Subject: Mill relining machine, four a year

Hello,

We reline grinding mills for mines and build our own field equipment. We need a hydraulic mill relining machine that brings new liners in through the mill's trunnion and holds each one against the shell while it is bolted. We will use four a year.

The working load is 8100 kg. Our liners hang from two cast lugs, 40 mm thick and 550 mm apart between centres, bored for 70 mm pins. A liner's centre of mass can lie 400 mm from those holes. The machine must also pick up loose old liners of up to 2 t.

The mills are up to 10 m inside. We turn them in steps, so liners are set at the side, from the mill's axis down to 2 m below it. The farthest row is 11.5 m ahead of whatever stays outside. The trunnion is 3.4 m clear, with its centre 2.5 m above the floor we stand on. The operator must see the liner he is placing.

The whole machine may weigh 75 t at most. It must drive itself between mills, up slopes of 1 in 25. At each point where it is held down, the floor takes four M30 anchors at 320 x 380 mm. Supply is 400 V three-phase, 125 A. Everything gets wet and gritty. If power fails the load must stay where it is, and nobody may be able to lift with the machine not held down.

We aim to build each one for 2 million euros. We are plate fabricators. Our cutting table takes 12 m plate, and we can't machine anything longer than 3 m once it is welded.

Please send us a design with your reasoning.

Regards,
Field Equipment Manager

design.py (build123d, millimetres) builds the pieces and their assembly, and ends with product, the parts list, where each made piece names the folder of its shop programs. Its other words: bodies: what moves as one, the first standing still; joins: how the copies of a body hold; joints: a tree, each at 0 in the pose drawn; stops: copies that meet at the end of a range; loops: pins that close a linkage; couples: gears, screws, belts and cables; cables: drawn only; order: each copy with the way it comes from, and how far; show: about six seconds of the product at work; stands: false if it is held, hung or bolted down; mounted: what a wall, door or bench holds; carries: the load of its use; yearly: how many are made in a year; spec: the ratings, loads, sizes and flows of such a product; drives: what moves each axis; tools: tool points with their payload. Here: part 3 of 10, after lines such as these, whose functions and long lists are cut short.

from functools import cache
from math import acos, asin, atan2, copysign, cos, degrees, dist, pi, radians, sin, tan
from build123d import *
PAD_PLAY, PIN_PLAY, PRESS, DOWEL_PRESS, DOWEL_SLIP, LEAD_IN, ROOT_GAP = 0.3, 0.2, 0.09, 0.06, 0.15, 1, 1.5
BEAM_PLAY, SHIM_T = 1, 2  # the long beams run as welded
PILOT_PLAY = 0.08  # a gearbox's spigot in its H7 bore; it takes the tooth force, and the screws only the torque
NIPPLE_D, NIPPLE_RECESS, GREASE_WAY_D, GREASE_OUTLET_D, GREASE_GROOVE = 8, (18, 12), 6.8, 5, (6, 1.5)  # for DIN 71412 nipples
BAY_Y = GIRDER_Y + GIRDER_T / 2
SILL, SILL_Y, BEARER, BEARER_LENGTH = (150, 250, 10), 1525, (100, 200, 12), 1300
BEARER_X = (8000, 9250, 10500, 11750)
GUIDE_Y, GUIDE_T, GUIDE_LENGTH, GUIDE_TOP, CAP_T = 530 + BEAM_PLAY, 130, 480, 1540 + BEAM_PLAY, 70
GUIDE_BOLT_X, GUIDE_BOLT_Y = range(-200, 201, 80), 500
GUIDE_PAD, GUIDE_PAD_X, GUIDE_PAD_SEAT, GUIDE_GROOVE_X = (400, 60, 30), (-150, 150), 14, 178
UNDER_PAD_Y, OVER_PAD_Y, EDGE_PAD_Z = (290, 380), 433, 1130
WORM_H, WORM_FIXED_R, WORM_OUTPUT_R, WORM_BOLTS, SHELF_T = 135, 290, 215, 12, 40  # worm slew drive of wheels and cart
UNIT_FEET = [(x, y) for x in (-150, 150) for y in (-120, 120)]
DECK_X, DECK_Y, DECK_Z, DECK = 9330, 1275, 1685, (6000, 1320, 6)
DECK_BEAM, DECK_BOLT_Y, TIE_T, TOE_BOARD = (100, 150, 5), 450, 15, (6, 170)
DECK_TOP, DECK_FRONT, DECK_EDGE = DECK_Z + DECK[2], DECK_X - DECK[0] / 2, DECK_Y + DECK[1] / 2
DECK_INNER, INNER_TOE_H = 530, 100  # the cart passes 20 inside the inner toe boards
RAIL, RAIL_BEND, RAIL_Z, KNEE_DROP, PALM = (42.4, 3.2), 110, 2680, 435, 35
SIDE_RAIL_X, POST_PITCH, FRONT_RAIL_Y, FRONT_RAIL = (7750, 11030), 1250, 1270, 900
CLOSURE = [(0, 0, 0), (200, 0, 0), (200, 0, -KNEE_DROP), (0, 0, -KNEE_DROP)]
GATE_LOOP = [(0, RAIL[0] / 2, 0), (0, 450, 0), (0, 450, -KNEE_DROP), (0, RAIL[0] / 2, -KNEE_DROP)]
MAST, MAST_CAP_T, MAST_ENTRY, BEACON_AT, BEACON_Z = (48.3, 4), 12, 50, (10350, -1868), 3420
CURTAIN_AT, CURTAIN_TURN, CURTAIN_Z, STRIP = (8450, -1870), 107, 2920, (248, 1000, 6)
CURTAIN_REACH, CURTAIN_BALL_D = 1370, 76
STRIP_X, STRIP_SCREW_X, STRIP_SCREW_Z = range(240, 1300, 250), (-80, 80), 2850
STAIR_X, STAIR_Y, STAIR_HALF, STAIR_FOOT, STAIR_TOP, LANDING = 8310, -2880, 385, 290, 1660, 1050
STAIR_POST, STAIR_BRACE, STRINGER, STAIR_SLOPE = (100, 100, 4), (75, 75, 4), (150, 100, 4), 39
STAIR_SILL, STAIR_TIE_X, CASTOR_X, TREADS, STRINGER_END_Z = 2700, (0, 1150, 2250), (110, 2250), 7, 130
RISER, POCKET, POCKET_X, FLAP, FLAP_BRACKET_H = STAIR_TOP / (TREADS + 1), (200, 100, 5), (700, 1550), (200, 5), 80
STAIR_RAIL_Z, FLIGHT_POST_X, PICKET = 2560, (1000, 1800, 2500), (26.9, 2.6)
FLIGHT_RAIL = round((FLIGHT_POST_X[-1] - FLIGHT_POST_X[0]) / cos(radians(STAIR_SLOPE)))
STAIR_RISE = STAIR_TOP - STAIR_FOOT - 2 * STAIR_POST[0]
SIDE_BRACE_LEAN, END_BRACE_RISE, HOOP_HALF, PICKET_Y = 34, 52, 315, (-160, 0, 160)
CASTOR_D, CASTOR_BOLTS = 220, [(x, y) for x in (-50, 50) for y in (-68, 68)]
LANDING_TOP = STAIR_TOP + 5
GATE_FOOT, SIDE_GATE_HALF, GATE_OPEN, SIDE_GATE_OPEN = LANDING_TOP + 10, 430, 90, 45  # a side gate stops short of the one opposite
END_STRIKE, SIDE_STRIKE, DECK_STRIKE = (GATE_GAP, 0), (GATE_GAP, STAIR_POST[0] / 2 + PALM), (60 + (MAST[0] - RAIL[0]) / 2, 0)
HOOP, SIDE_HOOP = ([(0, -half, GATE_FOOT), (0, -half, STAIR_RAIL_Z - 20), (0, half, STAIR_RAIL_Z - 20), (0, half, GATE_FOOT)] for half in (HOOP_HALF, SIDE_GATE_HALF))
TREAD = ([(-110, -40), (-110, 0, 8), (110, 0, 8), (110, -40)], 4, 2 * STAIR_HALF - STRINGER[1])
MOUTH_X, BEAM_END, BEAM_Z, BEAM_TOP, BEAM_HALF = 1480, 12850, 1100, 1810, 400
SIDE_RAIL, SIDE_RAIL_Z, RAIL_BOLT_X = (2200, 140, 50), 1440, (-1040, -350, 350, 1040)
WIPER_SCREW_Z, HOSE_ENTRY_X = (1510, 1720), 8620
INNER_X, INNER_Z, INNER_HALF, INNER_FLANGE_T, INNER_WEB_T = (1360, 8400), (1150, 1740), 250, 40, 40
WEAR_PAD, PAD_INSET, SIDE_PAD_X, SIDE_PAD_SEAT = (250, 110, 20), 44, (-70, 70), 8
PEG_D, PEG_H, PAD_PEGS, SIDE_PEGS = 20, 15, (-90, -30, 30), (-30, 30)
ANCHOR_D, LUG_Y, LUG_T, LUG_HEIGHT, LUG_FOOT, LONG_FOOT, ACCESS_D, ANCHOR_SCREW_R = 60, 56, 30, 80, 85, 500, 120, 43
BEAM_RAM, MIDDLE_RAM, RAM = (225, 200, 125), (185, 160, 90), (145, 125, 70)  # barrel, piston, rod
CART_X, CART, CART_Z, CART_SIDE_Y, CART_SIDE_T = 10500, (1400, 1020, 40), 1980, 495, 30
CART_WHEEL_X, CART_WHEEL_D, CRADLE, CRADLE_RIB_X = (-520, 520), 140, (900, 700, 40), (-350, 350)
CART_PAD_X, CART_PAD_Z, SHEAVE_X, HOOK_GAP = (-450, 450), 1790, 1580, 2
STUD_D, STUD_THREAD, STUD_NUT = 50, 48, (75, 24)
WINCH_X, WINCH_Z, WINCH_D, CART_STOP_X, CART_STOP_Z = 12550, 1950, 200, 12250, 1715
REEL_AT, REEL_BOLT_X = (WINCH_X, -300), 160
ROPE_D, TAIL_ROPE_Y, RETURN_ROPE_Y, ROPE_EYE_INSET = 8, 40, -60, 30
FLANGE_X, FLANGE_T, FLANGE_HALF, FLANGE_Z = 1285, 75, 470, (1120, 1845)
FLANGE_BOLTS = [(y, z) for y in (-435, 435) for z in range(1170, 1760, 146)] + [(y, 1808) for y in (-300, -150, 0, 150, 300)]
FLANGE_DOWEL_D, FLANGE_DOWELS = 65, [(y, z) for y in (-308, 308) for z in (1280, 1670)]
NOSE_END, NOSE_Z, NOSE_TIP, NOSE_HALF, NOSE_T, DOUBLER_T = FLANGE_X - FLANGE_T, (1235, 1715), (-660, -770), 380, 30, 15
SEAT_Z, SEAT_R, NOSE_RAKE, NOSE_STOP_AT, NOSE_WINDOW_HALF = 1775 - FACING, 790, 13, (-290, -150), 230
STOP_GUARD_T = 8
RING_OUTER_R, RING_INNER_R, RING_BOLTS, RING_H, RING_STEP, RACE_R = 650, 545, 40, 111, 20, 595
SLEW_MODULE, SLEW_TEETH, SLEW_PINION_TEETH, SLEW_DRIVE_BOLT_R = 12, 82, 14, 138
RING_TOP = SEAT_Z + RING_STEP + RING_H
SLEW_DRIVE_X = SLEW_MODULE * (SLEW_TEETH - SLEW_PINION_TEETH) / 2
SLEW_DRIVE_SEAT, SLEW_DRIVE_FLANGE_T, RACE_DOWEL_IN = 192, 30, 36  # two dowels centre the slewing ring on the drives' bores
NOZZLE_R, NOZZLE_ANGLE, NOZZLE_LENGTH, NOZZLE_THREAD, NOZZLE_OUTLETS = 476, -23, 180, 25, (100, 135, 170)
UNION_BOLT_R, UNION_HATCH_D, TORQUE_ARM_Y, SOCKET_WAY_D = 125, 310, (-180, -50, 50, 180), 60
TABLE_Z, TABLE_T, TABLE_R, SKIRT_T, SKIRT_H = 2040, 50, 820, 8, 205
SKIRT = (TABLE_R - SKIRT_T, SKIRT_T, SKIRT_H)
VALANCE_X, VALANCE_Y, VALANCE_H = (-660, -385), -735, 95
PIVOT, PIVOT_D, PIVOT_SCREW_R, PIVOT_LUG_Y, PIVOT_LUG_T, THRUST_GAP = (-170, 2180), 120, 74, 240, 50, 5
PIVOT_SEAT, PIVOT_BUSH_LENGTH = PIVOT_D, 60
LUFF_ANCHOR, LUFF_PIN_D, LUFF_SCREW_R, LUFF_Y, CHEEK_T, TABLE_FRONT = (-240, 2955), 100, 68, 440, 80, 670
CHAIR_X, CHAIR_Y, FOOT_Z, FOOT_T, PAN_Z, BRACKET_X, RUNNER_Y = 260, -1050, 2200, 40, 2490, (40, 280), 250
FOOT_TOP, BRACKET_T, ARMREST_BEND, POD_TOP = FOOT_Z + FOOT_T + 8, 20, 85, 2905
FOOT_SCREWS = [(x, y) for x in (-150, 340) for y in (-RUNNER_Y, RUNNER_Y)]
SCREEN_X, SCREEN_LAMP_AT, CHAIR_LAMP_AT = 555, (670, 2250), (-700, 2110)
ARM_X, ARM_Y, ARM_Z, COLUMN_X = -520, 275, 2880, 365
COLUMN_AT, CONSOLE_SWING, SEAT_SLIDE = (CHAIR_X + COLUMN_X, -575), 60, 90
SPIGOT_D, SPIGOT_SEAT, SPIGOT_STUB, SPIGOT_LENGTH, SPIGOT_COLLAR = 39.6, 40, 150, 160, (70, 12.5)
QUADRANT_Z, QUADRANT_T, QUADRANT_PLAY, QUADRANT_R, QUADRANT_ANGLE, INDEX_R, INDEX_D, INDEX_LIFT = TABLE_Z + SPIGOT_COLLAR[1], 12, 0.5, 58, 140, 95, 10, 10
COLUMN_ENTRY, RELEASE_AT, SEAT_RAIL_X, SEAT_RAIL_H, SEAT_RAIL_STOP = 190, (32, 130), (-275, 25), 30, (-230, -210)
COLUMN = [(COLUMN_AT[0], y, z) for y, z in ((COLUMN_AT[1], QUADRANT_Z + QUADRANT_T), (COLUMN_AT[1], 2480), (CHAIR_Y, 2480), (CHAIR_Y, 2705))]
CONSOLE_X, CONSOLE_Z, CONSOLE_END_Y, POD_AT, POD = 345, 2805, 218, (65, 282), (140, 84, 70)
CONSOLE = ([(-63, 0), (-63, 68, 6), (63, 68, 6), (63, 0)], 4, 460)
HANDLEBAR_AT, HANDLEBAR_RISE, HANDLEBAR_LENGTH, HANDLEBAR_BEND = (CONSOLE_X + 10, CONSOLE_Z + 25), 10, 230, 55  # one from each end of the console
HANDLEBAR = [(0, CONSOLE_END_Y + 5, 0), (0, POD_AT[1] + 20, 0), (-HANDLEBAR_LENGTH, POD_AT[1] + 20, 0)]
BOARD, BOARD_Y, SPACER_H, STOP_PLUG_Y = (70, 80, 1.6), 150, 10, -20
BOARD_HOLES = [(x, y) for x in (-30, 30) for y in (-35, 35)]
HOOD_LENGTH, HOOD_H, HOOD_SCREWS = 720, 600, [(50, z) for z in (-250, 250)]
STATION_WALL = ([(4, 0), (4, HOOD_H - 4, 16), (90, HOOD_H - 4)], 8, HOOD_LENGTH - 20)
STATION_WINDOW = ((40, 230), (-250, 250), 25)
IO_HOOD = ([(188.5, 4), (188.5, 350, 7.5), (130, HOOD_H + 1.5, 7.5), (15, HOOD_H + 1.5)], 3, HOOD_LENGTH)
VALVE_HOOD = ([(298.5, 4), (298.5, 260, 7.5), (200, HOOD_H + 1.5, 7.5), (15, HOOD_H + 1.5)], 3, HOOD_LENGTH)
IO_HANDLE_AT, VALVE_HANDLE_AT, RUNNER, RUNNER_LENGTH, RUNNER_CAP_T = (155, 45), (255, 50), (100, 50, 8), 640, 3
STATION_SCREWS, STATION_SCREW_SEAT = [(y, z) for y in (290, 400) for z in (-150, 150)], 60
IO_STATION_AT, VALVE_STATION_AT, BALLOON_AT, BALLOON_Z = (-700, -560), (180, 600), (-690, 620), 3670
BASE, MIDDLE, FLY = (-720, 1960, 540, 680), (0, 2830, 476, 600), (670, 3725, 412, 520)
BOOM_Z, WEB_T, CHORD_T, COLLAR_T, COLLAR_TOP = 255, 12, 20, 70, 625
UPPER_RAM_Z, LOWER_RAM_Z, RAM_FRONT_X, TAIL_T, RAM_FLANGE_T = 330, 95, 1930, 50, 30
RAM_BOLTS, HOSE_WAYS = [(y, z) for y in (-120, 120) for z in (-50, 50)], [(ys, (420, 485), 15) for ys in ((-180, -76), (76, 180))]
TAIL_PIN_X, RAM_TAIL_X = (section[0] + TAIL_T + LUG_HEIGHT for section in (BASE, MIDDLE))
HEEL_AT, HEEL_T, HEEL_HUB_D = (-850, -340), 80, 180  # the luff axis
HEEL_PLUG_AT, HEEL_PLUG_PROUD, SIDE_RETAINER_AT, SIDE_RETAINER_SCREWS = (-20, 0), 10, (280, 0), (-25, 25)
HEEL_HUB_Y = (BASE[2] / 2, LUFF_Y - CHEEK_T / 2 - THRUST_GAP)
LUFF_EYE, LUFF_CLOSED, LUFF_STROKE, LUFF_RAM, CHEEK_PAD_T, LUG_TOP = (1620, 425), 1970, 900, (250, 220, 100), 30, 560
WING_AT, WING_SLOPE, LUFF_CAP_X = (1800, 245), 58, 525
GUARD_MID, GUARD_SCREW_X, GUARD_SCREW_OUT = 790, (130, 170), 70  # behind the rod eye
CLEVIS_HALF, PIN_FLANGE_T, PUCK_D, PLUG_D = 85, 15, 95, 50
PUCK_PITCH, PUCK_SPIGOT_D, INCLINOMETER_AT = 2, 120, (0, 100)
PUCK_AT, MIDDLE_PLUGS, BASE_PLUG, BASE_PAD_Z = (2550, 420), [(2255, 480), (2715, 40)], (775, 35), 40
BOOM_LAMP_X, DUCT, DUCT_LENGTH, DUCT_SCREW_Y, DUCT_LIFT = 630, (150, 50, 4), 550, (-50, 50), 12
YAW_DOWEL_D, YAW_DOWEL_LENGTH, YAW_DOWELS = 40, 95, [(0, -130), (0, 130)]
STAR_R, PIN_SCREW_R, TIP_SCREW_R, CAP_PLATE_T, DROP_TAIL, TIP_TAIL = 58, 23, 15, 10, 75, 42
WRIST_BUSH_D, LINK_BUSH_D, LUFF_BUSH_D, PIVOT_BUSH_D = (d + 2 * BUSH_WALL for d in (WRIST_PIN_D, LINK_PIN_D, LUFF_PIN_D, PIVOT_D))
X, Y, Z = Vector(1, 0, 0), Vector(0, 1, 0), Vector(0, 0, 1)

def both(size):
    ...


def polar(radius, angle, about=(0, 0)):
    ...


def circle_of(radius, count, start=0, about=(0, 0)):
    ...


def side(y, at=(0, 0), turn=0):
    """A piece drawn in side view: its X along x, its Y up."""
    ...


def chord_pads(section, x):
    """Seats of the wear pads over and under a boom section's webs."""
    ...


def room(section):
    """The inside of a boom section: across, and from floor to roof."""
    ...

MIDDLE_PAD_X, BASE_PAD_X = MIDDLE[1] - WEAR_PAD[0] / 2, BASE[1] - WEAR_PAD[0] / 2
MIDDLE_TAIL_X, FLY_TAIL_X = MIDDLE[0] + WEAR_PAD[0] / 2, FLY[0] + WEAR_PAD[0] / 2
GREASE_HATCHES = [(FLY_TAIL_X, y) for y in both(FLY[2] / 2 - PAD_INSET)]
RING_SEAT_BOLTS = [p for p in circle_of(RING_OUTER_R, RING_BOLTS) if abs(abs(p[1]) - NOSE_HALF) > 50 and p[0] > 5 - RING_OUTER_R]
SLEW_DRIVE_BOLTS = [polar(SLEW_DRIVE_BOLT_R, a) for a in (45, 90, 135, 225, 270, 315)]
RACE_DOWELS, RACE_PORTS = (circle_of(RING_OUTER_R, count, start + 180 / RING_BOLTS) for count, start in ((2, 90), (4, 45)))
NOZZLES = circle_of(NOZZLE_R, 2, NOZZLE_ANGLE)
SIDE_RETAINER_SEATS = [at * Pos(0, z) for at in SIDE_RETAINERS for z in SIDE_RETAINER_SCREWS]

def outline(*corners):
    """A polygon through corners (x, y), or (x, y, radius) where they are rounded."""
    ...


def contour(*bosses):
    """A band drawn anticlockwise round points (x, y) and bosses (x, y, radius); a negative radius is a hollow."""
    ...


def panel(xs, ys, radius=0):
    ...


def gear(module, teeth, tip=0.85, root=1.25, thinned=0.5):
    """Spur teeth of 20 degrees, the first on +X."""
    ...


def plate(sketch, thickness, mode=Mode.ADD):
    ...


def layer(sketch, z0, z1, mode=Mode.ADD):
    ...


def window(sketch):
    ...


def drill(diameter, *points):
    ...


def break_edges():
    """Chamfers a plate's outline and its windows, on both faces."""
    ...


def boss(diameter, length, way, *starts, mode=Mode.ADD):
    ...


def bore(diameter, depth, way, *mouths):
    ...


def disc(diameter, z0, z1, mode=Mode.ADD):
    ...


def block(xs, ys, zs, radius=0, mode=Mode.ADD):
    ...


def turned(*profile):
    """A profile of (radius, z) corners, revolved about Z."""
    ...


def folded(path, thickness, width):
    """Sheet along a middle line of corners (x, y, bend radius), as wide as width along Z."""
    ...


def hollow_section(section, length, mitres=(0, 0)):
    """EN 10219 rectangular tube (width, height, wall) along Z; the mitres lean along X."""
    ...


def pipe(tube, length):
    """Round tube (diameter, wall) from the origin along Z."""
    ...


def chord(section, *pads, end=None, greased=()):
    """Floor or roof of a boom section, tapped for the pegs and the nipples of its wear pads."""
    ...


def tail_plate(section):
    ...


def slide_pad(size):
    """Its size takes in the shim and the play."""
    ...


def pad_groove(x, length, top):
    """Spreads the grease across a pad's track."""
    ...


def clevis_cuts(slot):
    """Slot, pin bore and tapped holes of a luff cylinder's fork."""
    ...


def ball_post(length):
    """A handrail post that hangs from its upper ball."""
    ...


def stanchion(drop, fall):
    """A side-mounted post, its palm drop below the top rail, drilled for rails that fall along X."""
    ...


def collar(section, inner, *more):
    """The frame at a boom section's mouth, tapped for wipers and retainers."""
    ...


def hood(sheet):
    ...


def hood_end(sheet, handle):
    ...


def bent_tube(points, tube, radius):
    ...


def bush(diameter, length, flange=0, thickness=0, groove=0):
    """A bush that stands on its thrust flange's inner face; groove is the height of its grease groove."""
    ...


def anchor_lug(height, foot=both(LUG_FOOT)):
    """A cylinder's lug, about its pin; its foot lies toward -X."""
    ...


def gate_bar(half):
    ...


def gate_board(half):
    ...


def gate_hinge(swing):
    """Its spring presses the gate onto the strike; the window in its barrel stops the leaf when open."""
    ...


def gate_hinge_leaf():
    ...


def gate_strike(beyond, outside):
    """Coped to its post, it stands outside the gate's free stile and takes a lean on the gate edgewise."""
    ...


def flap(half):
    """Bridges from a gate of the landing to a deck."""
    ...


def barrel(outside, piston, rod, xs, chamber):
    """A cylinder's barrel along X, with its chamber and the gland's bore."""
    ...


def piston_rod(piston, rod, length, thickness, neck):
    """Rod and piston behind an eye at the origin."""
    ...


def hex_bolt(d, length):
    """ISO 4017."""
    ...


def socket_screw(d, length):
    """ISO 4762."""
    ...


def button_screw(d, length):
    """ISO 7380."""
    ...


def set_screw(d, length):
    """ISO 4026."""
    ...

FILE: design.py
@cache
def make_wear_shim():
    # Fits under a wear pad or a side pad.
    with BuildPart() as part:
        plate(panel(both(WEAR_PAD[0] / 2), both(WEAR_PAD[1] / 2)), SHIM_T)
        drill(PEG_D + 0.5, *[(x, 0) for x in PAD_PEGS])
        drill(11, (0, 0), *[(x, 0) for x in SIDE_PAD_X])
    return part.part


@cache
def make_wear_pad():
    # Shut in between two sections; pegs take its drag.
    with BuildPart() as part:
        slide_pad(WEAR_PAD)
        drill(PEG_D + 0.5, *[(x, 0) for x in PAD_PEGS])
        pad_groove(0, WEAR_PAD[1] - 20, WEAR_PAD[2] - SHIM_T - PAD_PLAY)
        drill(GREASE_OUTLET_D, (0, 0))
    return part.part


@cache
def make_long_peg():
    return set_screw(20, 55)


@cache
def make_beam_wiper():
    with BuildPart() as part:
        plate(panel((INNER_HALF + 1, BEAM_HALF + 45), (1470, 1790), 4), 10)
        drill(9, *[(BEAM_HALF + SIDE_RAIL[2] / 2, z) for z in WIPER_SCREW_Z])
    return part.part


@cache
def make_wiper_screw():
    return button_screw(8, 25)


# ---------------------------------------------------------------- Liner cart
@cache
def make_cart_bed():
    with BuildPart() as part:
        plate(panel(both(CART[0] / 2), both(CART[1] / 2)), CART[2])
        drill(300, (0, 0))
        drill(18, *circle_of(WORM_FIXED_R, WORM_BOLTS, 15))
        drill(16, (CART[0] / 2 - ROPE_EYE_INSET, RETURN_ROPE_Y))
        bore(16, 38, -X, (CART[0] / 2, TAIL_ROPE_Y, 0))
    return part.part

@cache
def make_cart_side():
    with BuildPart() as part:
        plate(panel(both(CART[0] / 2), (CART_STOP_Z - 20, CART_Z - CART[2] / 2)), CART_SIDE_T)
        drill(STUD_D, *[(x, BEAM_TOP + CART_WHEEL_D / 2) for x in CART_WHEEL_X])
        drill(12, *[(at + x, CART_PAD_Z) for at in CART_PAD_X for x in GUIDE_PAD_X])
    return part.part


@cache
def make_cart_hook():
    with BuildPart() as part:
        Box(60, 40, CART[0])
    return part.part


@cache
def make_cart_wheel():
    with BuildPart() as part:
        turned((0, 0), (45, 0), (45, 35), (CART_WHEEL_D / 2, 35, 4), (CART_WHEEL_D / 2, 95, 4), (0, 95))
        disc(STUD_D - PIN_PLAY, 2 - CART_SIDE_T, 0)
        disc(STUD_THREAD, -CART_SIDE_T - STUD_NUT[1] - 5, 0)
    return part.part


@cache
def make_cart_wheel_nut():
    with BuildPart() as part:
        with BuildSketch():
            RegularPolygon(STUD_NUT[0] / 2, 6, major_radius=False)
        extrude(amount=STUD_NUT[1])
        drill(STUD_THREAD, (0, 0))
    return part.part


@cache
def make_cradle_plate():
    with BuildPart() as part:
        plate(panel(both(CRADLE[0] / 2), both(CRADLE[1] / 2), 60), CRADLE[2])
        drill(18, *circle_of(WORM_OUTPUT_R, WORM_BOLTS))
    return part.part


@cache
def make_cradle_rib():
    with BuildPart() as part:
        plate(outline((-330, 0), (330, 0), (330, 150, 15), (290, 150, 15), (230, 50, 40), (-230, 50, 40), (-290, 150, 15), (-330, 150, 15)), CRADLE[2])
    return part.part


@cache
def make_winch():
    with BuildPart() as part:
        block(both(180), both(150), (0, 20))
        block(both(80), (90, 130), (20, 220))
        boss(140, 190, Y, (0, 130, WINCH_Z - BEAM_TOP))
        bore(60.2, 100, Y, (0, 90, WINCH_Z - BEAM_TOP))
        drill(14, *UNIT_FEET)
    return part.part


@cache
def make_winch_drum():
    with BuildPart() as part:
        turned((0, -189.9), (30, -189.9), (30, -88), (115, -88), (115, -78), (WINCH_D / 2, -78), (WINCH_D / 2, 78), (115, 78), (115, 88), (0, 88))
    return part.part


@cache
def make_hose_reel():
    with BuildPart() as part:
        block(both(180), both(60), (0, 20), 10)
        block(both(60), (45, 60), (20, 200))
        boss(280, 100, Y, (0, -55, 170))
        drill(14, *[(x, 0) for x in both(REEL_BOLT_X)])
    return part.part


@cache
def make_return_sheave():
    with BuildPart() as part:
        turned((0, -36), (12, -36), (12, 0), (25, 0), (25, 8), (65, 8), (65, 12), (54, 16), (54, 24), (65, 28), (65, 32), (0, 32))
    return part.part


@cache
def make_guide_cap():
    with BuildPart() as part:
        plate(panel(both(GUIDE_LENGTH / 2), (BEAM_HALF + 5, GUIDE_Y + GUIDE_T / 2), 10), CAP_T)
        drill(26, *[(x, GUIDE_BOLT_Y) for x in GUIDE_BOLT_X])
        bore(12, 30, Z, *[(x, OVER_PAD_Y, -CAP_T / 2) for x in GUIDE_PAD_X])
    return part.part


@cache
def make_guide_bolt():
    return hex_bolt(24, 110)


# ---------------------------------------------------------------- Decks
@cache
def make_deck_tie():
    with BuildPart() as part:
        plate(panel(both(BEARER[0] / 2), both(BEARER_LENGTH / 2)), TIE_T)
        drill(14, *[(0, y) for y in both(DECK_BOLT_Y)])
    return part.part


@cache
def make_deck_beam():
    with BuildPart() as part:
        hollow_section(DECK_BEAM, DECK[0])
    return part.part


@cache
def make_deck_joist():
    with BuildPart() as part:
        hollow_section(DECK_BEAM, DECK[1] - 2 * DECK_BEAM[0])
    return part.part


@cache
def make_deck_plate():
    with BuildPart() as part:
        plate(panel(both(DECK[0] / 2), (DECK_INNER, DECK_EDGE)), DECK[2])
        drill(44, *[(x - DECK_X, BAY_Y + BEARER_LENGTH / 2 + y) for x in BEARER_X for y in both(DECK_BOLT_Y)])
        break_edges()
    return part.part


@cache
def make_side_toe_board():
    with BuildPart() as part:
        plate(panel(both(POST_PITCH + 40), (0, TOE_BOARD[1])), TOE_BOARD[0])
    return part.part


@cache
def make_end_toe_board():
    with BuildPart() as part:
        plate(panel(both(DECK[1] / 2 - 30), (0, TOE_BOARD[1])), TOE_BOARD[0])
    return part.part


@cache
def make_inner_toe_board():
    with BuildPart() as part:
        plate(panel(both(DECK[0] / 2 - 10), (0, INNER_TOE_H)), TOE_BOARD[0])
        break_edges()
    return part.part


@cache
def make_stanchion():
    return stanchion(RAIL_Z - DECK_Z + DECK_BEAM[1] / 2, 0)


@cache
def make_handrail():
    with BuildPart() as part:
        pipe(RAIL, 2 * POST_PITCH)
    return part.part


@cache
def make_end_handrail():
    with BuildPart() as part:
        pipe(RAIL, FRONT_RAIL)
    return part.part


@cache
def make_closure_bend():
    return bent_tube(CLOSURE, RAIL, RAIL_BEND)


@cache
def make_gate_stile():
    with BuildPart() as part:
        pipe(RAIL, KNEE_DROP + 2 * RAIL[0])
    return part.part


@cache
def make_gate_loop():
    return bent_tube(GATE_LOOP, RAIL, RAIL_BEND)


@cache
def make_gate_hinge():
    return gate_hinge(GATE_OPEN)


@cache
def make_gate_hinge_leaf():
    return gate_hinge_leaf()


@cache
def make_mast_cap():
    with BuildPart() as part:
        Cylinder(45, MAST_CAP_T)
        drill(12, (0, 0))
    return part.part


@cache
def make_curtain_post():
    height = CURTAIN_Z - DECK_TOP - MAST_CAP_T
    with BuildPart() as part:
        pipe(MAST, height - MAST[0] / 2)
        with Locations((0, 0, height)):
            Sphere(CURTAIN_BALL_D / 2)
        bore(MAST[0] + 0.3, CURTAIN_BALL_D, X, (0, 0, height))
    return part.part


@cache
def make_curtain_arm():
    with BuildPart() as part:
        pipe(MAST, CURTAIN_REACH)
    return part.part


@cache
def make_curtain_bar():
    with BuildPart() as part:
        plate(panel((120, CURTAIN_REACH), (STRIP_SCREW_Z - 20, CURTAIN_Z - MAST[0] / 2)), 10)
        drill(8, *[(at + x, STRIP_SCREW_Z) for at in STRIP_X for x in STRIP_SCREW_X])
    return part.part


@cache
def make_beacon_mast():
    with BuildPart() as part:
        pipe(MAST, BEACON_Z - DECK_TOP - 2 * MAST_CAP_T)
        bore(18, MAST[0] / 2, -Y, (0, MAST[0] / 2, MAST_ENTRY))
    return part.part


@cache
def make_rail_plug():
    with BuildPart() as part:
        disc(RAIL[0] - 2 * RAIL[1] + PRESS, -15, 0)
        disc(RAIL[0] - 0.4, 0, 4)
    return part.part


@cache
def make_curtain_strip():
    with BuildPart() as part:
        plate(panel(both(STRIP[0] / 2), (20 - STRIP[1], 20), 4), STRIP[2])
        drill(9, *[(x, 0) for x in STRIP_SCREW_X])
    return part.part


@cache
def make_cover_screw():
    return button_screw(8, 16)


@cache
def make_beacon():
    with BuildPart() as part:
        turned((0, -12), (6, -12), (6, 0), (30, 0), (30, 30), (50, 40), (50, 140, 30), (0, 140))
    return part.part


# ---------------------------------------------------------------- Access stair
@cache
def make_stair_post():
    with BuildPart() as part:
        hollow_section(STAIR_POST, STAIR_TOP - STAIR_FOOT)
    return part.part


@cache
def make_stair_sill():
    with BuildPart() as part:
        hollow_section(STAIR_POST, STAIR_SILL)
    return part.part


@cache
def make_landing_beam():
    with BuildPart() as part:
        hollow_section(STAIR_POST, LANDING - 50)
    return part.part


@cache
def make_stair_tie():
    with BuildPart() as part:
        hollow_section(STAIR_POST, 2 * STAIR_HALF - STAIR_POST[0])
    return part.part


@cache
def make_side_brace():
    with BuildPart() as part:
        hollow_section(STAIR_BRACE, STAIR_RISE / cos(radians(SIDE_BRACE_LEAN)), (SIDE_BRACE_LEAN, SIDE_BRACE_LEAN))
    return part.part


@cache
def make_end_brace():
    with BuildPart() as part:
        hollow_section(STAIR_BRACE, (2 * STAIR_HALF - STAIR_POST[0]) / cos(radians(END_BRACE_RISE)), (-END_BRACE_RISE, -END_BRACE_RISE))
    return part.part


@cache
def make_stringer():
    with BuildPart() as part:
        hollow_section(STRINGER, STAIR_RISE / sin(radians(STAIR_SLOPE)), (STAIR_SLOPE - 90, STAIR_SLOPE))
    return part.part


@cache
def make_stringer_foot():
    # Carries the bottom tread under the sill.
    with BuildPart() as part:
        hollow_section(STRINGER, (STAIR_FOOT - STRINGER_END_Z) / sin(radians(STAIR_SLOPE)), (STAIR_SLOPE - 90, STAIR_SLOPE - 90))
    return part.part


@cache
def make_fork_pocket():
    with BuildPart() as part:
        hollow_section(POCKET, 2 * STAIR_HALF + STAIR_POST[0])
    return part.part


@cache
def make_tread():
    with BuildPart() as part:
        folded(*TREAD)
    return part.part


@cache
def make_castor_pad():
    with BuildPart() as part:
        plate(panel(both(70), both(85), 10), 12)
        drill(10, *CASTOR_BOLTS)
    return part.part


@cache
def make_landing_plate():
    with BuildPart() as part:
        plate(panel((-STAIR_POST[0] / 2, LANDING), both(STAIR_HALF + 50)), LANDING_TOP - STAIR_TOP)
    return part.part


@cache
def make_flap_bracket():
    with BuildPart() as part:
        plate(outline((0, 0), (0, -FLAP_BRACKET_H), (70, -FLAP_BRACKET_H, 15), (FLAP[0] - 20, -15), (FLAP[0] - 20, 0)), 20)
    return part.part


@cache
def make_end_flap():
    return flap(HOOP_HALF)


@cache
def make_side_flap():
    return flap(SIDE_GATE_HALF)


@cache
def make_side_gate_hinge():
    return gate_hinge(SIDE_GATE_OPEN)


@cache
def make_side_gate_hinge_leaf():
    return gate_hinge_leaf()


@cache
def make_guard_hoop():
    return bent_tube(HOOP, RAIL, RAIL_BEND)


@cache
def make_gate_strike():
    return gate_strike(*END_STRIKE)


@cache
def make_side_gate_strike():
    return gate_strike(*SIDE_STRIKE)


@cache
def make_hoop_bar():
    return gate_bar(HOOP_HALF)


@cache
def make_picket():
    with BuildPart() as part:
        pipe(PICKET, STAIR_RAIL_Z - KNEE_DROP - PICKET[0] / 2 - GATE_FOOT - TOE_BOARD[1])
    return part.part


@cache
def make_landing_toe_board():
    return gate_board(HOOP_HALF)


@cache
def make_side_gate_hoop():
    return bent_tube(SIDE_HOOP, RAIL, RAIL_BEND)


@cache
def make_side_gate_bar():
    return gate_bar(SIDE_GATE_HALF)


@cache
def make_side_gate_board():
    return gate_board(SIDE_GATE_HALF)


@cache
def make_corner_stanchion():
    with BuildPart() as part:
        ball_post(STAIR_RAIL_Z - LANDING_TOP)
    return part.part


@cache
def make_flight_stanchion():
    return stanchion(STAIR_RAIL_Z - STAIR_TOP + 50, STAIR_SLOPE)


@cache
def make_inner_flight_stanchion():
    return stanchion(STAIR_RAIL_Z - STAIR_TOP + 50, -STAIR_SLOPE)


@cache
def make_flight_rail():
    with BuildPart() as part:
        pipe(RAIL, FLIGHT_RAIL)
    return part.part


@cache
def make_castor_fork():
    with BuildPart() as part:
        axle = CASTOR_D / 2 + 12 - STAIR_FOOT
        block(both(70), both(85), (-8, 0), 10)
        disc(96, -45, -8)
        for y in both(35):
            extrude(side(y) * contour((-30, -35), (-45, axle, 24), (30, -35)), 4, both=True)
        boss(20, 90, Y, (-45, -45, axle))
        drill(11, *CASTOR_BOLTS)
    return part.part


@cache
def make_castor_wheel():
    with BuildPart() as part:
        turned((10.1, -30), (25, -30), (25, -12), (80, -12), (85, -28), (CASTOR_D / 2, -28, 10), (CASTOR_D / 2, 28, 10), (85, 28), (80, 12), (25, 12), (25, 30), (10.1, 30))
    return part.part


# ---------------------------------------------------------------- Nose
@cache
def make_nose_floor():
    with BuildPart() as part:
        plate(panel((NOSE_TIP[0] - 15, NOSE_END), both(NOSE_HALF + 28)), NOSE_T)
        for xs in ((-600, -230), (230, 700)):
            window(panel(xs, both(NOSE_WINDOW_HALF), 170))  # service openings
        break_edges()
    return part.part


@cache
def make_nose_side():
    with BuildPart() as part:
        plate(outline((NOSE_TIP[0], NOSE_Z[0]), (NOSE_END, NOSE_Z[0]), (NOSE_END, NOSE_Z[1]), (NOSE_TIP[1], NOSE_Z[1])), NOSE_T)
    return part.part


@cache
def make_nose_front():
    with BuildPart() as part:
        plate(panel(both(NOSE_HALF - NOSE_T), both(235)), 20)
        drill(8, NOSE_STOP_AT)
    return part.part


@cache
def make_stop_guard():
    with BuildPart() as part:
        plate(outline((0, -55), (125, -55, 35), (125, 55, 35), (0, 55)), STOP_GUARD_T)
        drill(50, (70, 0))
    return part.part


@cache
def make_ring_seat():
    with BuildPart() as part:
        plate(contour((NOSE_END, -BEAM_HALF), (NOSE_END, BEAM_HALF), (980, BEAM_HALF + 400, -400), (0, 0, SEAT_R), (980, -BEAM_HALF - 400, -400)), SEAT_Z - NOSE_Z[1])
        drill(26, *RING_SEAT_BOLTS)
        drill(SOCKET_WAY_D, *circle_of(RING_INNER_R, 2, 90))  # each ring bolt is slewed over one of these to be checked
        drill(YAW_DOWEL_D, *RACE_DOWELS)
        drill(GREASE_WAY_D, *RACE_PORTS)  # from nipples under the overhang to the raceways
        bore(NIPPLE_D, 10, Z, *[(*p, (NOSE_Z[1] - SEAT_Z) / 2) for p in RACE_PORTS])
        drill(16, *NOZZLES)
        drill(184, (0, 0))
        bore(12, 30, -Z, *[(*p, (SEAT_Z - NOSE_Z[1]) / 2) for p in circle_of(UNION_BOLT_R, 4, 45)])
        for at in both(SLEW_DRIVE_X):
            drill(SLEW_DRIVE_SEAT, (at, 0))
            drill(16, *[(at + x, y) for x, y in SLEW_DRIVE_BOLTS])
    return part.part


@cache
def make_front_doubler():
    with BuildPart() as part:
        plate(outline((-625, 1255), (-295, 1255), (-415, NOSE_Z[1]), (-730, NOSE_Z[1])), DOUBLER_T)
    return part.part


@cache
def make_middle_doubler():
    with BuildPart() as part:
        plate(outline((-220, 1380, 50), (245, 1380, 50), (180, NOSE_Z[1]), (-305, NOSE_Z[1])), DOUBLER_T)
    return part.part


@cache
def make_rear_doubler():
    with BuildPart() as part:
        plate(outline((395, 1255), (NOSE_END, 1255), (NOSE_END, NOSE_Z[1]), (265, NOSE_Z[1])), DOUBLER_T)
    return part.part


@cache
def make_nose_flange():
    with BuildPart() as part:
        plate(panel(both(FLANGE_HALF), FLANGE_Z, 25), FLANGE_T)
        window(panel(both(200), (1300, 1660), 60))
        drill(33, *FLANGE_BOLTS)
        drill(FLANGE_DOWEL_D + DOWEL_SLIP, *FLANGE_DOWELS)
    return part.part


@cache
def make_flange_rib():
    with BuildPart() as part:
        plate(outline((-240, 0), (0, 0), (0, 65), (-130, 65, 60)), NOSE_T)
    return part.part


@cache
def make_flange_bolt():
    return socket_screw(30, 140)


@cache
def make_slew_drive():
    pilot = (SLEW_DRIVE_SEAT - PILOT_PLAY) / 2
    with BuildPart() as part:
        turned((0, -400), (70, -400), (70, -270), (115, -250), (115, -SLEW_DRIVE_FLANGE_T), (160, -SLEW_DRIVE_FLANGE_T), (160, 0), (pilot, 0), (pilot, 60 - LEAD_IN), (pilot - LEAD_IN, 60), (45.1, 60), (45.1, -100), (0, -100))
        drill(18, *SLEW_DRIVE_BOLTS)
    return part.part


@cache
def make_slew_pinion():
    with BuildPart() as part:
        layer(gear(SLEW_MODULE, SLEW_PINION_TEETH), 85, 185)
        disc(90, -99.9, 85)
    return part.part


@cache
def make_grease_nozzle():
    # Greases the ring's teeth beside a pinion; its nipple is reached through the opening in the nose's floor
    with BuildPart() as part:
        with BuildSketch():
            RegularPolygon(11, 6, major_radius=False)
        extrude(amount=-10)
        turned((0, -20), (2, -20), (3.25, -17.5), (2.4, -15), (4, -9), (8, -9), (8, NOZZLE_THREAD), (6, NOZZLE_THREAD), (6, NOZZLE_LENGTH), (0, NOZZLE_LENGTH))
        bore(3, NOZZLE_LENGTH + 15, Z, (0, 0, -20))
        bore(2, 6, X, *[(0, 0, z) for z in NOZZLE_OUTLETS])
    return part.part


@cache
def make_union_stator():
    with BuildPart() as part:
        turned((0, -330), (90, -330), (90, 0), (145, 0), (145, 20), (60.1, 20), (60.1, -280), (0, -280))
        drill(14, *circle_of(UNION_BOLT_R, 4, 45))
    return part.part


@cache
def make_union_rotor():
    with BuildPart() as part:
        disc(120, -279.9, 21)
        disc(160, 21, TABLE_Z - SEAT_Z)
        bore(10, 25, -Z, *[(0, y, TABLE_Z - SEAT_Z) for y in TORQUE_ARM_Y[1:3]])
    return part.part


# ---------------------------------------------------------------- Turret
@cache
def make_turret_table():
    with BuildPart() as part:
        Cylinder(TABLE_R, TABLE_T)
        plate(outline((-1050, -750, 40), (-300, -750), (TABLE_FRONT, -610, 40), (TABLE_FRONT, 0), (560, 730, 40), (-760, 730, 60), (-1050, -400, 100)), TABLE_T)
        window(panel((TABLE_FRONT, 2 * TABLE_R), both(TABLE_R)))
        drill(UNION_HATCH_D, (0, 0))
        bore(10, 25, -Z, *[(0, y, TABLE_T / 2) for y in TORQUE_ARM_Y[::3]])
        drill(SPIGOT_SEAT, COLUMN_AT)
        bore(10, 25, -Z, (*polar(QUADRANT_R, QUADRANT_ANGLE + CONSOLE_SWING / 2, COLUMN_AT), TABLE_T / 2))
        drill(INDEX_D + 0.5, *[polar(INDEX_R, QUADRANT_ANGLE + a, COLUMN_AT) for a in (0, CONSOLE_SWING)])
    return part.part


@cache
def make_ring_spacer():
    # Seat of the slewing ring
    with BuildPart() as part:
        disc(2 * RACE_R - 10, 0, TABLE_Z - TABLE_T - RING_TOP)
        drill(1016, (0, 0))
        bore(24, 55, Z, *[(*p, 0) for p in circle_of(RING_INNER_R, RING_BOLTS)])
    return part.part


@cache
def make_turret_skirt():
    with BuildPart() as part:
        Cylinder(TABLE_R, SKIRT_H)
        Hole(TABLE_R - SKIRT_T)
    return part.part


@cache
def make_turret_apron():
    with BuildPart() as part:
        Cylinder(SKIRT[0], SKIRT_T)
        window(panel((-TABLE_R, TABLE_FRONT - 20), both(TABLE_R)))
    return part.part


@cache
def make_table_valance():
    # Stiffens the table's overhang under the IO module.
    with BuildPart() as part:
        plate(panel(VALANCE_X, (-VALANCE_H, 0)), 20)
    return part.part


@cache
def make_turret_cheek():
    with BuildPart() as part:
        plate(contour((-700, TABLE_Z), (290, TABLE_Z), (125, 2880, -250), (*LUFF_ANCHOR, 105)), CHEEK_T)
        drill(PIVOT_SEAT, PIVOT)
        drill(LUFF_BUSH_D, LUFF_ANCHOR)
        window(outline((-535, 2100, 40), (-340, 2100, 40), (-320, 2380, 60), (-190, 2440, 40), (-285, 2740, 40)))
    return part.part


@cache
def make_pivot_lug():
    # Puts the pivot pin in double shear
    with BuildPart() as part:
        plate(contour((-190, TABLE_Z - PIVOT[1]), (190, TABLE_Z - PIVOT[1]), (0, 0, 105)), PIVOT_LUG_T)
        drill(PIVOT_SEAT, (0, 0))
        drill(10, *circle_of(PIVOT_SCREW_R, 4))
    return part.part


@cache
def make_station_wall():
    with BuildPart() as part:
        folded(*STATION_WALL)
        extrude(Plane.YZ * panel(*STATION_WINDOW), 10, both=True, mode=Mode.SUBTRACT)
        bore(8, STATION_WALL[1], -Y, *[(x, HOOD_H, z) for x, z in HOOD_SCREWS])
        bore(8, STATION_WALL[1], X, *[(0, y, z) for y, z in STATION_SCREWS])
    return part.part


@cache
def make_station_screen():
    with BuildPart() as part:
        plate(panel((VALVE_STATION_AT[1] - 10, 700), (TABLE_Z, 2520)), 10)
        drill(8, SCREEN_LAMP_AT)
    return part.part


@cache
def make_lamp_mast():
    with BuildPart() as part:
        pipe(MAST, BALLOON_Z - TABLE_Z - MAST_CAP_T)
        bore(18, MAST[0] / 2, -X, (0, 0, MAST_ENTRY))
    return part.part


@cache
def make_chair_bracket():
    with BuildPart() as part:
        tip, top = CHAIR_Y - RUNNER_Y - 30, FOOT_Z - 50
        plate(outline((-610, TABLE_Z), (-610, top), (tip, top), (tip, top - 30), (-790, TABLE_Z + 20, 50), (-755, TABLE_Z)), BRACKET_T)
        drill(8, CHAIR_LAMP_AT)
    return part.part


@cache
def make_chair_runner():
    with BuildPart() as part:
        hollow_section(RUNNER, RUNNER_LENGTH)
        bore(8, 8, -Y, *[(0, 25, x - 60) for x, _ in FOOT_SCREWS[::2]])
    return part.part


@cache
def make_runner_cap():
    with BuildPart() as part:
        plate(panel(both(RUNNER[0] / 2 - 2), both(RUNNER[1] / 2 - 2), 14), RUNNER_CAP_T)
    return part.part


@cache
def make_console_column():
    with BuildPart() as part:
        add(bent_tube(COLUMN, MAST, RAIL_BEND))
        bore(18, MAST[0] / 2, Y, Vector(COLUMN[0]) + Z * COLUMN_ENTRY)
    return part.part


@cache
def make_column_spigot():
    # Welded through the table; the console's column turns on it, greased.
    r, stub, collar, top = SPIGOT_D / 2, (SPIGOT_SEAT - PIN_PLAY) / 2, SPIGOT_COLLAR, SPIGOT_COLLAR[1] + SPIGOT_LENGTH
    with BuildPart() as part:
        turned((0, -SPIGOT_STUB), (stub - LEAD_IN, -SPIGOT_STUB), (stub, LEAD_IN - SPIGOT_STUB), (stub, 0), (collar[0] / 2, 0), (collar[0] / 2, collar[1]), (r, collar[1]),
               (r, top - LEAD_IN), (r - LEAD_IN, top), (0, top))
    return part.part


@cache
def make_column_quadrant():
    # Its slot ends the console's swing, and its plunger locks it shut or open
    ends = [polar(QUADRANT_R, a) for a in both(CONSOLE_SWING / 2)]
    with BuildPart() as part:
        plate(contour((0, 0, 36), (*ends[0], 20), (INDEX_R, 0, 22), (*ends[1], 20)), QUADRANT_T)
        drill(SPIGOT_SEAT + 0.3, (0, 0))
        drill(16, (INDEX_R, 0))
        with BuildSketch(mode=Mode.PRIVATE) as slot:
            SlotArc(Edge.make_three_point_arc(ends[0], (QUADRANT_R, 0), ends[1]), 12.4)
        window(slot.sketch)
    return part.part


@cache
def make_quadrant_screw():
    # ISO 7379; its head keeps the column down
    shoulder = SPIGOT_COLLAR[1] + QUADRANT_T + QUADRANT_PLAY
    with BuildPart() as part:
        turned((0, -16), (5, -16), (5, 0), (6, 0), (6, shoulder), (9, shoulder), (9, shoulder + 9), (0, shoulder + 9))
        with BuildSketch(Plane.XY.offset(shoulder + 9)):
            RegularPolygon(3, 6, major_radius=False)
        extrude(amount=-5, mode=Mode.SUBTRACT)
    return part.part


@cache
def make_index_plunger():
    # Its spring holds the pin in a hole of the table; the knob on the console draws it by a Bowden cable
    with BuildPart() as part:
        with BuildSketch():
            RegularPolygon(9.5, 6, major_radius=False)
        extrude(amount=10)
        disc(16, -22, 45)
        disc(INDEX_D + 0.1, -22, 10, Mode.SUBTRACT)
        disc(13.1, 10, 15 + INDEX_LIFT, Mode.SUBTRACT)
    return part.part


@cache
def make_index_pin():
    with BuildPart() as part:
        disc(INDEX_D, -24 - INDEX_LIFT, 10)
        disc(13, 10, 15)
    return part.part


@cache
def make_index_knob():
    with BuildPart() as part:
        turned((0, -8), (4, -8), (4, 0), (9, 0), (9, 4), (5, 4), (5, 12), (14, 14), (14, 22, 4), (0, 22))
    return part.part


@cache
def make_console_block():
    with BuildPart() as part:
        plate(outline((325, COLUMN[-1][2]), (440, COLUMN[-1][2], 6), (410, CONSOLE_Z - 6, 6), (325, CONSOLE_Z - 6)), 170)
        bore(25, 100, Y, (COLUMN_X - 5, COLUMN[-1][2], 0))  # cable way
    return part.part


@cache
def make_console_floor():
    with BuildPart() as part:
        plate(panel(both(65), both(CONSOLE[2] / 2)), 6)
        drill(25, (COLUMN_X - 5 - CONSOLE_X, 0))
        drill(3, *[(x, BOARD_Y + y) for x, y in BOARD_HOLES])
    return part.part


@cache
def make_console_end():
    with BuildPart() as part:
        plate(outline((-60, 0), (60, 0), (60, 66, 6), (-60, 66, 6)), 10)
        drill(14, (-30, 40))
        bore(6, 18, -Y, (0, 66, 0))
    return part.part


@cache
def make_handlebar():
    return bent_tube(HANDLEBAR, PICKET, HANDLEBAR_BEND)


@cache
def make_joystick_pod():
    bar = polar(HANDLEBAR_LENGTH, 180 - HANDLEBAR_RISE, (HANDLEBAR_AT[0] - POD_AT[0], HANDLEBAR_AT[1] - POD_TOP))
    front = [(bar[0] + (z - bar[1]) * tan(radians(HANDLEBAR_RISE)), z, 8) for z in (-POD[2], 0)]
    with BuildPart() as part:
        plate(outline((-POD[0] / 2, 0, 8), (-POD[0] / 2, -50, 8), (-20, -POD[2], 8), *front), POD[1])
        bore(16, 35, -Y, (20, 0, 0))
    return part.part


@cache
def make_luff_bush():
    return bush(LUFF_PIN_D, CHEEK_T, groove=CHEEK_T / 2)


@cache
def make_slewing_ring():
    with BuildPart() as part:
        turned((400, 0), (RACE_R, 0), (RACE_R, 20), (RACE_R + 25, 45), (RACE_R, 70), (RACE_R, RING_H), (400, RING_H))
        window(gear(SLEW_MODULE, SLEW_TEETH, tip=1.25, root=0.6, thinned=-1))
        drill(26, *circle_of(RING_INNER_R, RING_BOLTS))
    return part.part


@cache
def make_slewing_race():
    with BuildPart() as part:
        race = RACE_R + 0.15
        turned((race, 0), (690, 0), (690, RING_H), (race, RING_H), (race, RING_STEP + 70), (race + 25, RING_STEP + 45), (race, RING_STEP + 20))
        bore(24, 55, Z, *[(*p, 0) for p in RING_SEAT_BOLTS])
        bore(YAW_DOWEL_D + DOWEL_SLIP, RACE_DOWEL_IN + 5, Z, *[(*p, 0) for p in RACE_DOWELS])
        for x, y in RACE_PORTS:
            bore(GREASE_WAY_D, RING_STEP + 50, Z, (x, y, 0))
            bore(GREASE_OUTLET_D, RING_OUTER_R - RACE_R, (-x, -y, 0), (x, y, RING_STEP + 45))
    return part.part


@cache
def make_ring_bolt():
    return hex_bolt(24, 150)


@cache
def make_race_bolt():
    return hex_bolt(24, 100)

@cache
def make_torque_arm():
    # Turns the union's rotor, and covers the hatch through which the union lifts out
    with BuildPart() as part:
        Cylinder(TORQUE_ARM_Y[-1] + 18, CAP_PLATE_T)
        window(panel((-75, -22), (-62, 42), 12))
        drill(11, *[(0, y) for y in TORQUE_ARM_Y])
    return part.part


@cache
def make_valve_bank():
    with BuildPart() as part:
        block((STATION_WALL[1], 140), (250, 430), both(220))
        boss(44, 145, -Y, *[(36, 250, z) for z in range(-175, 180, 70)])
        bore(9, STATION_SCREW_SEAT, X, *[(0, y, z) for y, z in STATION_SCREWS])
        bore(16, 90, X, *[(STATION_SCREW_SEAT, y, z) for y, z in STATION_SCREWS])
    return part.part


@cache
def make_io_module():
    with BuildPart() as part:
        block((STATION_WALL[1], 66), (270, 420), both(170), 6)
        boss(22, 30, -Y, *[(40, 270, z) for z in range(-140, 150, 40)])
        bore(9, STATION_SCREW_SEAT, X, *[(0, y, z) for y, z in STATION_SCREWS])
        bore(16, 90, X, *[(STATION_SCREW_SEAT, y, z) for y, z in STATION_SCREWS])
    return part.part


@cache
def make_station_bolt():
    return socket_screw(8, 60)


@cache
def make_module_hood():
    return hood(IO_HOOD)


@cache
def make_module_hood_end():
    return hood_end(IO_HOOD, IO_HANDLE_AT)


@cache
def make_valve_hood():
    return hood(VALVE_HOOD)


@cache
def make_valve_hood_end():
    return hood_end(VALVE_HOOD, VALVE_HANDLE_AT)


@cache
def make_hood_handle():
    with BuildPart() as part:
        turned((0, -13), (4, -13), (4, 0), (11, 0), (7, 25), (7, 45), (0, 45))
        boss(18, 70, Y, (0, -35, 48))
    return part.part


@cache
def make_handle_nut():
    with BuildPart() as part:
        with BuildSketch():
            RegularPolygon(13 / 2, 6, major_radius=False)
        extrude(amount=6.8)
        drill(8, (0, 0))
    return part.part


# ---------------------------------------------------------------- Luff cylinders
@cache
def make_luff_cylinder():
    with BuildPart() as part:
        plate(contour((0, 0, 88), (265, -88), (265, 88)), 2 * CLEVIS_HALF)
        clevis_cuts((-100, 200))
        boss(262, 110, X, (1555, 0, 0))
        boss(256, 16, X, (940, 0, 0))
        block((740, 920), (110, 180), both(48), 8)
        barrel(*LUFF_RAM, (260, 1665), (LUFF_CAP_X, LUFF_CAP_X + 120 + LUFF_STROKE))
    return part.part


@cache
def make_luff_rod():
    with BuildPart() as part:
        piston_rod(*LUFF_RAM[1:], LUFF_CLOSED - LUFF_CAP_X, 120, 190)
    return part.part


@cache
def make_luff_clevis():
    with BuildPart() as part:
        plate(contour((0, 0, 88), (-170, 50, 20), (-170, -50, 20)), 2 * CLEVIS_HALF)
        clevis_cuts((-108, 100))
        block((-185, -115), (60, 136), both(CLEVIS_HALF))
        bore(8, 20, -Y, *[(-x, 136, z) for x in GUARD_SCREW_X for z in both(GUARD_SCREW_OUT)])
    return part.part


# ---------------------------------------------------------------- Boom
@cache
def make_base_floor():
    with BuildPart() as part:
        chord(BASE, *chord_pads(MIDDLE, BASE_PAD_X), greased=chord_pads(MIDDLE, BASE_PAD_X))
        drill(8, (BOOM_LAMP_X, 0))
    return part.part


@cache
def make_base_web():
    with BuildPart() as part:
        plate(panel((BASE[0], BASE[1] - COLLAR_T), room(BASE)[1]), WEB_T)
        drill(ACCESS_D, (TAIL_PIN_X, UPPER_RAM_Z))
        drill(PLUG_D, BASE_PLUG)
        drill(22, *[(BASE_PAD_X + x, BASE_PAD_Z) for x in SIDE_PEGS])
    return part.part


@cache
def make_base_tail():
    with BuildPart() as part:
        tail_plate(BASE)
        bore(8, 16, Z, (*INCLINOMETER_AT, -TAIL_T / 2))
    return part.part


@cache
def make_anchor_lug():
    return anchor_lug(LUG_HEIGHT)


@cache
def make_base_roof():
    with BuildPart() as part:
        chord(BASE, *chord_pads(MIDDLE, BASE_PAD_X), greased=chord_pads(MIDDLE, BASE_PAD_X) + chord_pads(MIDDLE, MIDDLE_TAIL_X))
        drill(PLUG_D, *GREASE_HATCHES)  # over the middle section's rear nipples
    return part.part


@cache
def make_base_collar():
    return collar(BASE, MIDDLE, *SIDE_RETAINER_SEATS)


@cache
def make_heel_plate():
    with BuildPart() as part:
        plate(contour((*HEEL_AT, 125), (-570, -265, 70), (-170, -360, -250), (*HEEL_PLUG_AT, 100), (-760, 20, 80)), HEEL_T)
        drill(HEEL_HUB_D + 0.4, HEEL_AT)
        drill(ACCESS_D, HEEL_PLUG_AT)
        window(outline((-620, -270, 25), (-420, -110, 25), (-670, -110, 25)))
    return part.part


@cache
def make_heel_plug():
    # Welded to the web, and then all round to the heel plate that is laid over it.
    with BuildPart() as part:
        disc(ACCESS_D - 2 * ROOT_GAP, *both((HEEL_T + HEEL_PLUG_PROUD) / 2))
    return part.part


@cache
def make_heel_hub():
    with BuildPart() as part:
        disc(HEEL_HUB_D, 0, HEEL_HUB_Y[1] - HEEL_HUB_Y[0])
        Hole(PIVOT_BUSH_D / 2)
        chamfer(part.edges().filter_by(GeomType.CIRCLE), LEAD_IN)
    return part.part


@cache
def make_base_doubler():
    with BuildPart() as part:
        plate(outline((110, -60), (1550, -60), (1550, 260), (-680, 260, 30), (-680, 125, 30), (110, 125, 110)), 8)
        drill(PLUG_D, BASE_PLUG)
    return part.part


@cache
def make_cheek_pad():
    with BuildPart() as part:
        plate(outline((1570, -85, 20), (BASE[1] - COLLAR_T, -85), (BASE[1] - COLLAR_T, COLLAR_TOP), (1290, COLLAR_TOP, 20), (1290, 500, 20), (1570, 300, 60)), CHEEK_PAD_T)
        drill(PEG_D, *[(BASE_PAD_X + x, BASE_PAD_Z) for x in SIDE_PEGS])
    return part.part


@cache
def make_lug_block():
    with BuildPart() as part:
        plate(outline(polar(-85, WING_SLOPE - 90, WING_AT), polar(70, WING_SLOPE - 90, WING_AT), (1860, LUG_TOP), (1730, LUG_TOP)), 100)
    return part.part


@cache
def make_luff_lug():
    with BuildPart() as part:
        plate(contour((*LUFF_EYE, 98), polar(-85, WING_SLOPE - 90, WING_AT), polar(90, WING_SLOPE - 90, WING_AT), (1855, LUG_TOP), (1600, LUG_TOP)), CHEEK_T)
        drill(LUFF_BUSH_D, LUFF_EYE)
    return part.part


@cache
def make_lug_cap():
    with BuildPart() as part:
        plate(outline((1545, 0), (BASE[1] - 10, 0), (1865, 190), (1545, 190, 20)), CHEEK_PAD_T)
    return part.part


@cache
def make_lug_wing():
    with BuildPart() as part:
        plate(outline((0, 0), (0, 175), (-190, 150, 250), (-365, 20), (-365, 0)), CHEEK_PAD_T)
    return part.part


@cache
def make_middle_chord():
    with BuildPart() as part:
        chord(MIDDLE, *chord_pads(MIDDLE, MIDDLE_TAIL_X), *chord_pads(FLY, MIDDLE_PAD_X), greased=chord_pads(FLY, MIDDLE_PAD_X) + chord_pads(FLY, FLY_TAIL_X))
    return part.part


@cache
def make_middle_tail():
    # Takes the thrust of both telescope cylinders
    with BuildPart() as part:
        tail_plate(MIDDLE)
        drill(MIDDLE_RAM[0] + 3, (0, UPPER_RAM_Z))
        drill(20, *[(y, UPPER_RAM_Z + z) for y, z in RAM_BOLTS])
    return part.part


@cache
def make_middle_web():
    with BuildPart() as part:
        plate(panel((MIDDLE[0], MIDDLE[1] - COLLAR_T), room(MIDDLE)[1]), WEB_T)
        drill(ACCESS_D, (RAM_TAIL_X, LOWER_RAM_Z))
        drill(PUCK_SPIGOT_D + 1, PUCK_AT)
        drill(PLUG_D, *MIDDLE_PLUGS)
        drill(10, *[(MIDDLE_TAIL_X + x, BOOM_Z) for x in SIDE_PAD_X])
    return part.part


@cache
def make_middle_collar():
    with BuildPart() as part:
        add(collar(MIDDLE, FLY))
        bore(8, 25, -Y, *[(y, COLLAR_TOP, 0) for y in DUCT_SCREW_Y])
    return part.part


@cache
def make_puck_boss():
    with BuildPart() as part:
        turned((PUCK_D / 2 + LEAD_IN, 0), (72 - LEAD_IN, 0), (72, LEAD_IN), (72, WEB_T), (PUCK_SPIGOT_D / 2, WEB_T), (PUCK_SPIGOT_D / 2, 2 * WEB_T - LEAD_IN), (PUCK_SPIGOT_D / 2 - LEAD_IN, 2 * WEB_T),
               (PUCK_D / 2 + LEAD_IN, 2 * WEB_T), (PUCK_D / 2, 2 * WEB_T - LEAD_IN), (PUCK_D / 2, LEAD_IN))
    return part.part


@cache
def make_fly_chord():
    with BuildPart() as part:
        chord(FLY, *chord_pads(FLY, FLY_TAIL_X), end=FLY[1])
    return part.part


@cache
def make_fly_lug():
    return anchor_lug(LUG_HEIGHT, (-LONG_FOOT, LUG_FOOT))


@cache
def make_fly_web():
    with BuildPart() as part:
        plate(panel(FLY[:2], room(FLY)[1]), WEB_T)
        drill(ACCESS_D, (RAM_FRONT_X, LOWER_RAM_Z))
        drill(10, *[(FLY_TAIL_X + x, BOOM_Z) for x in SIDE_PAD_X])
    return part.part
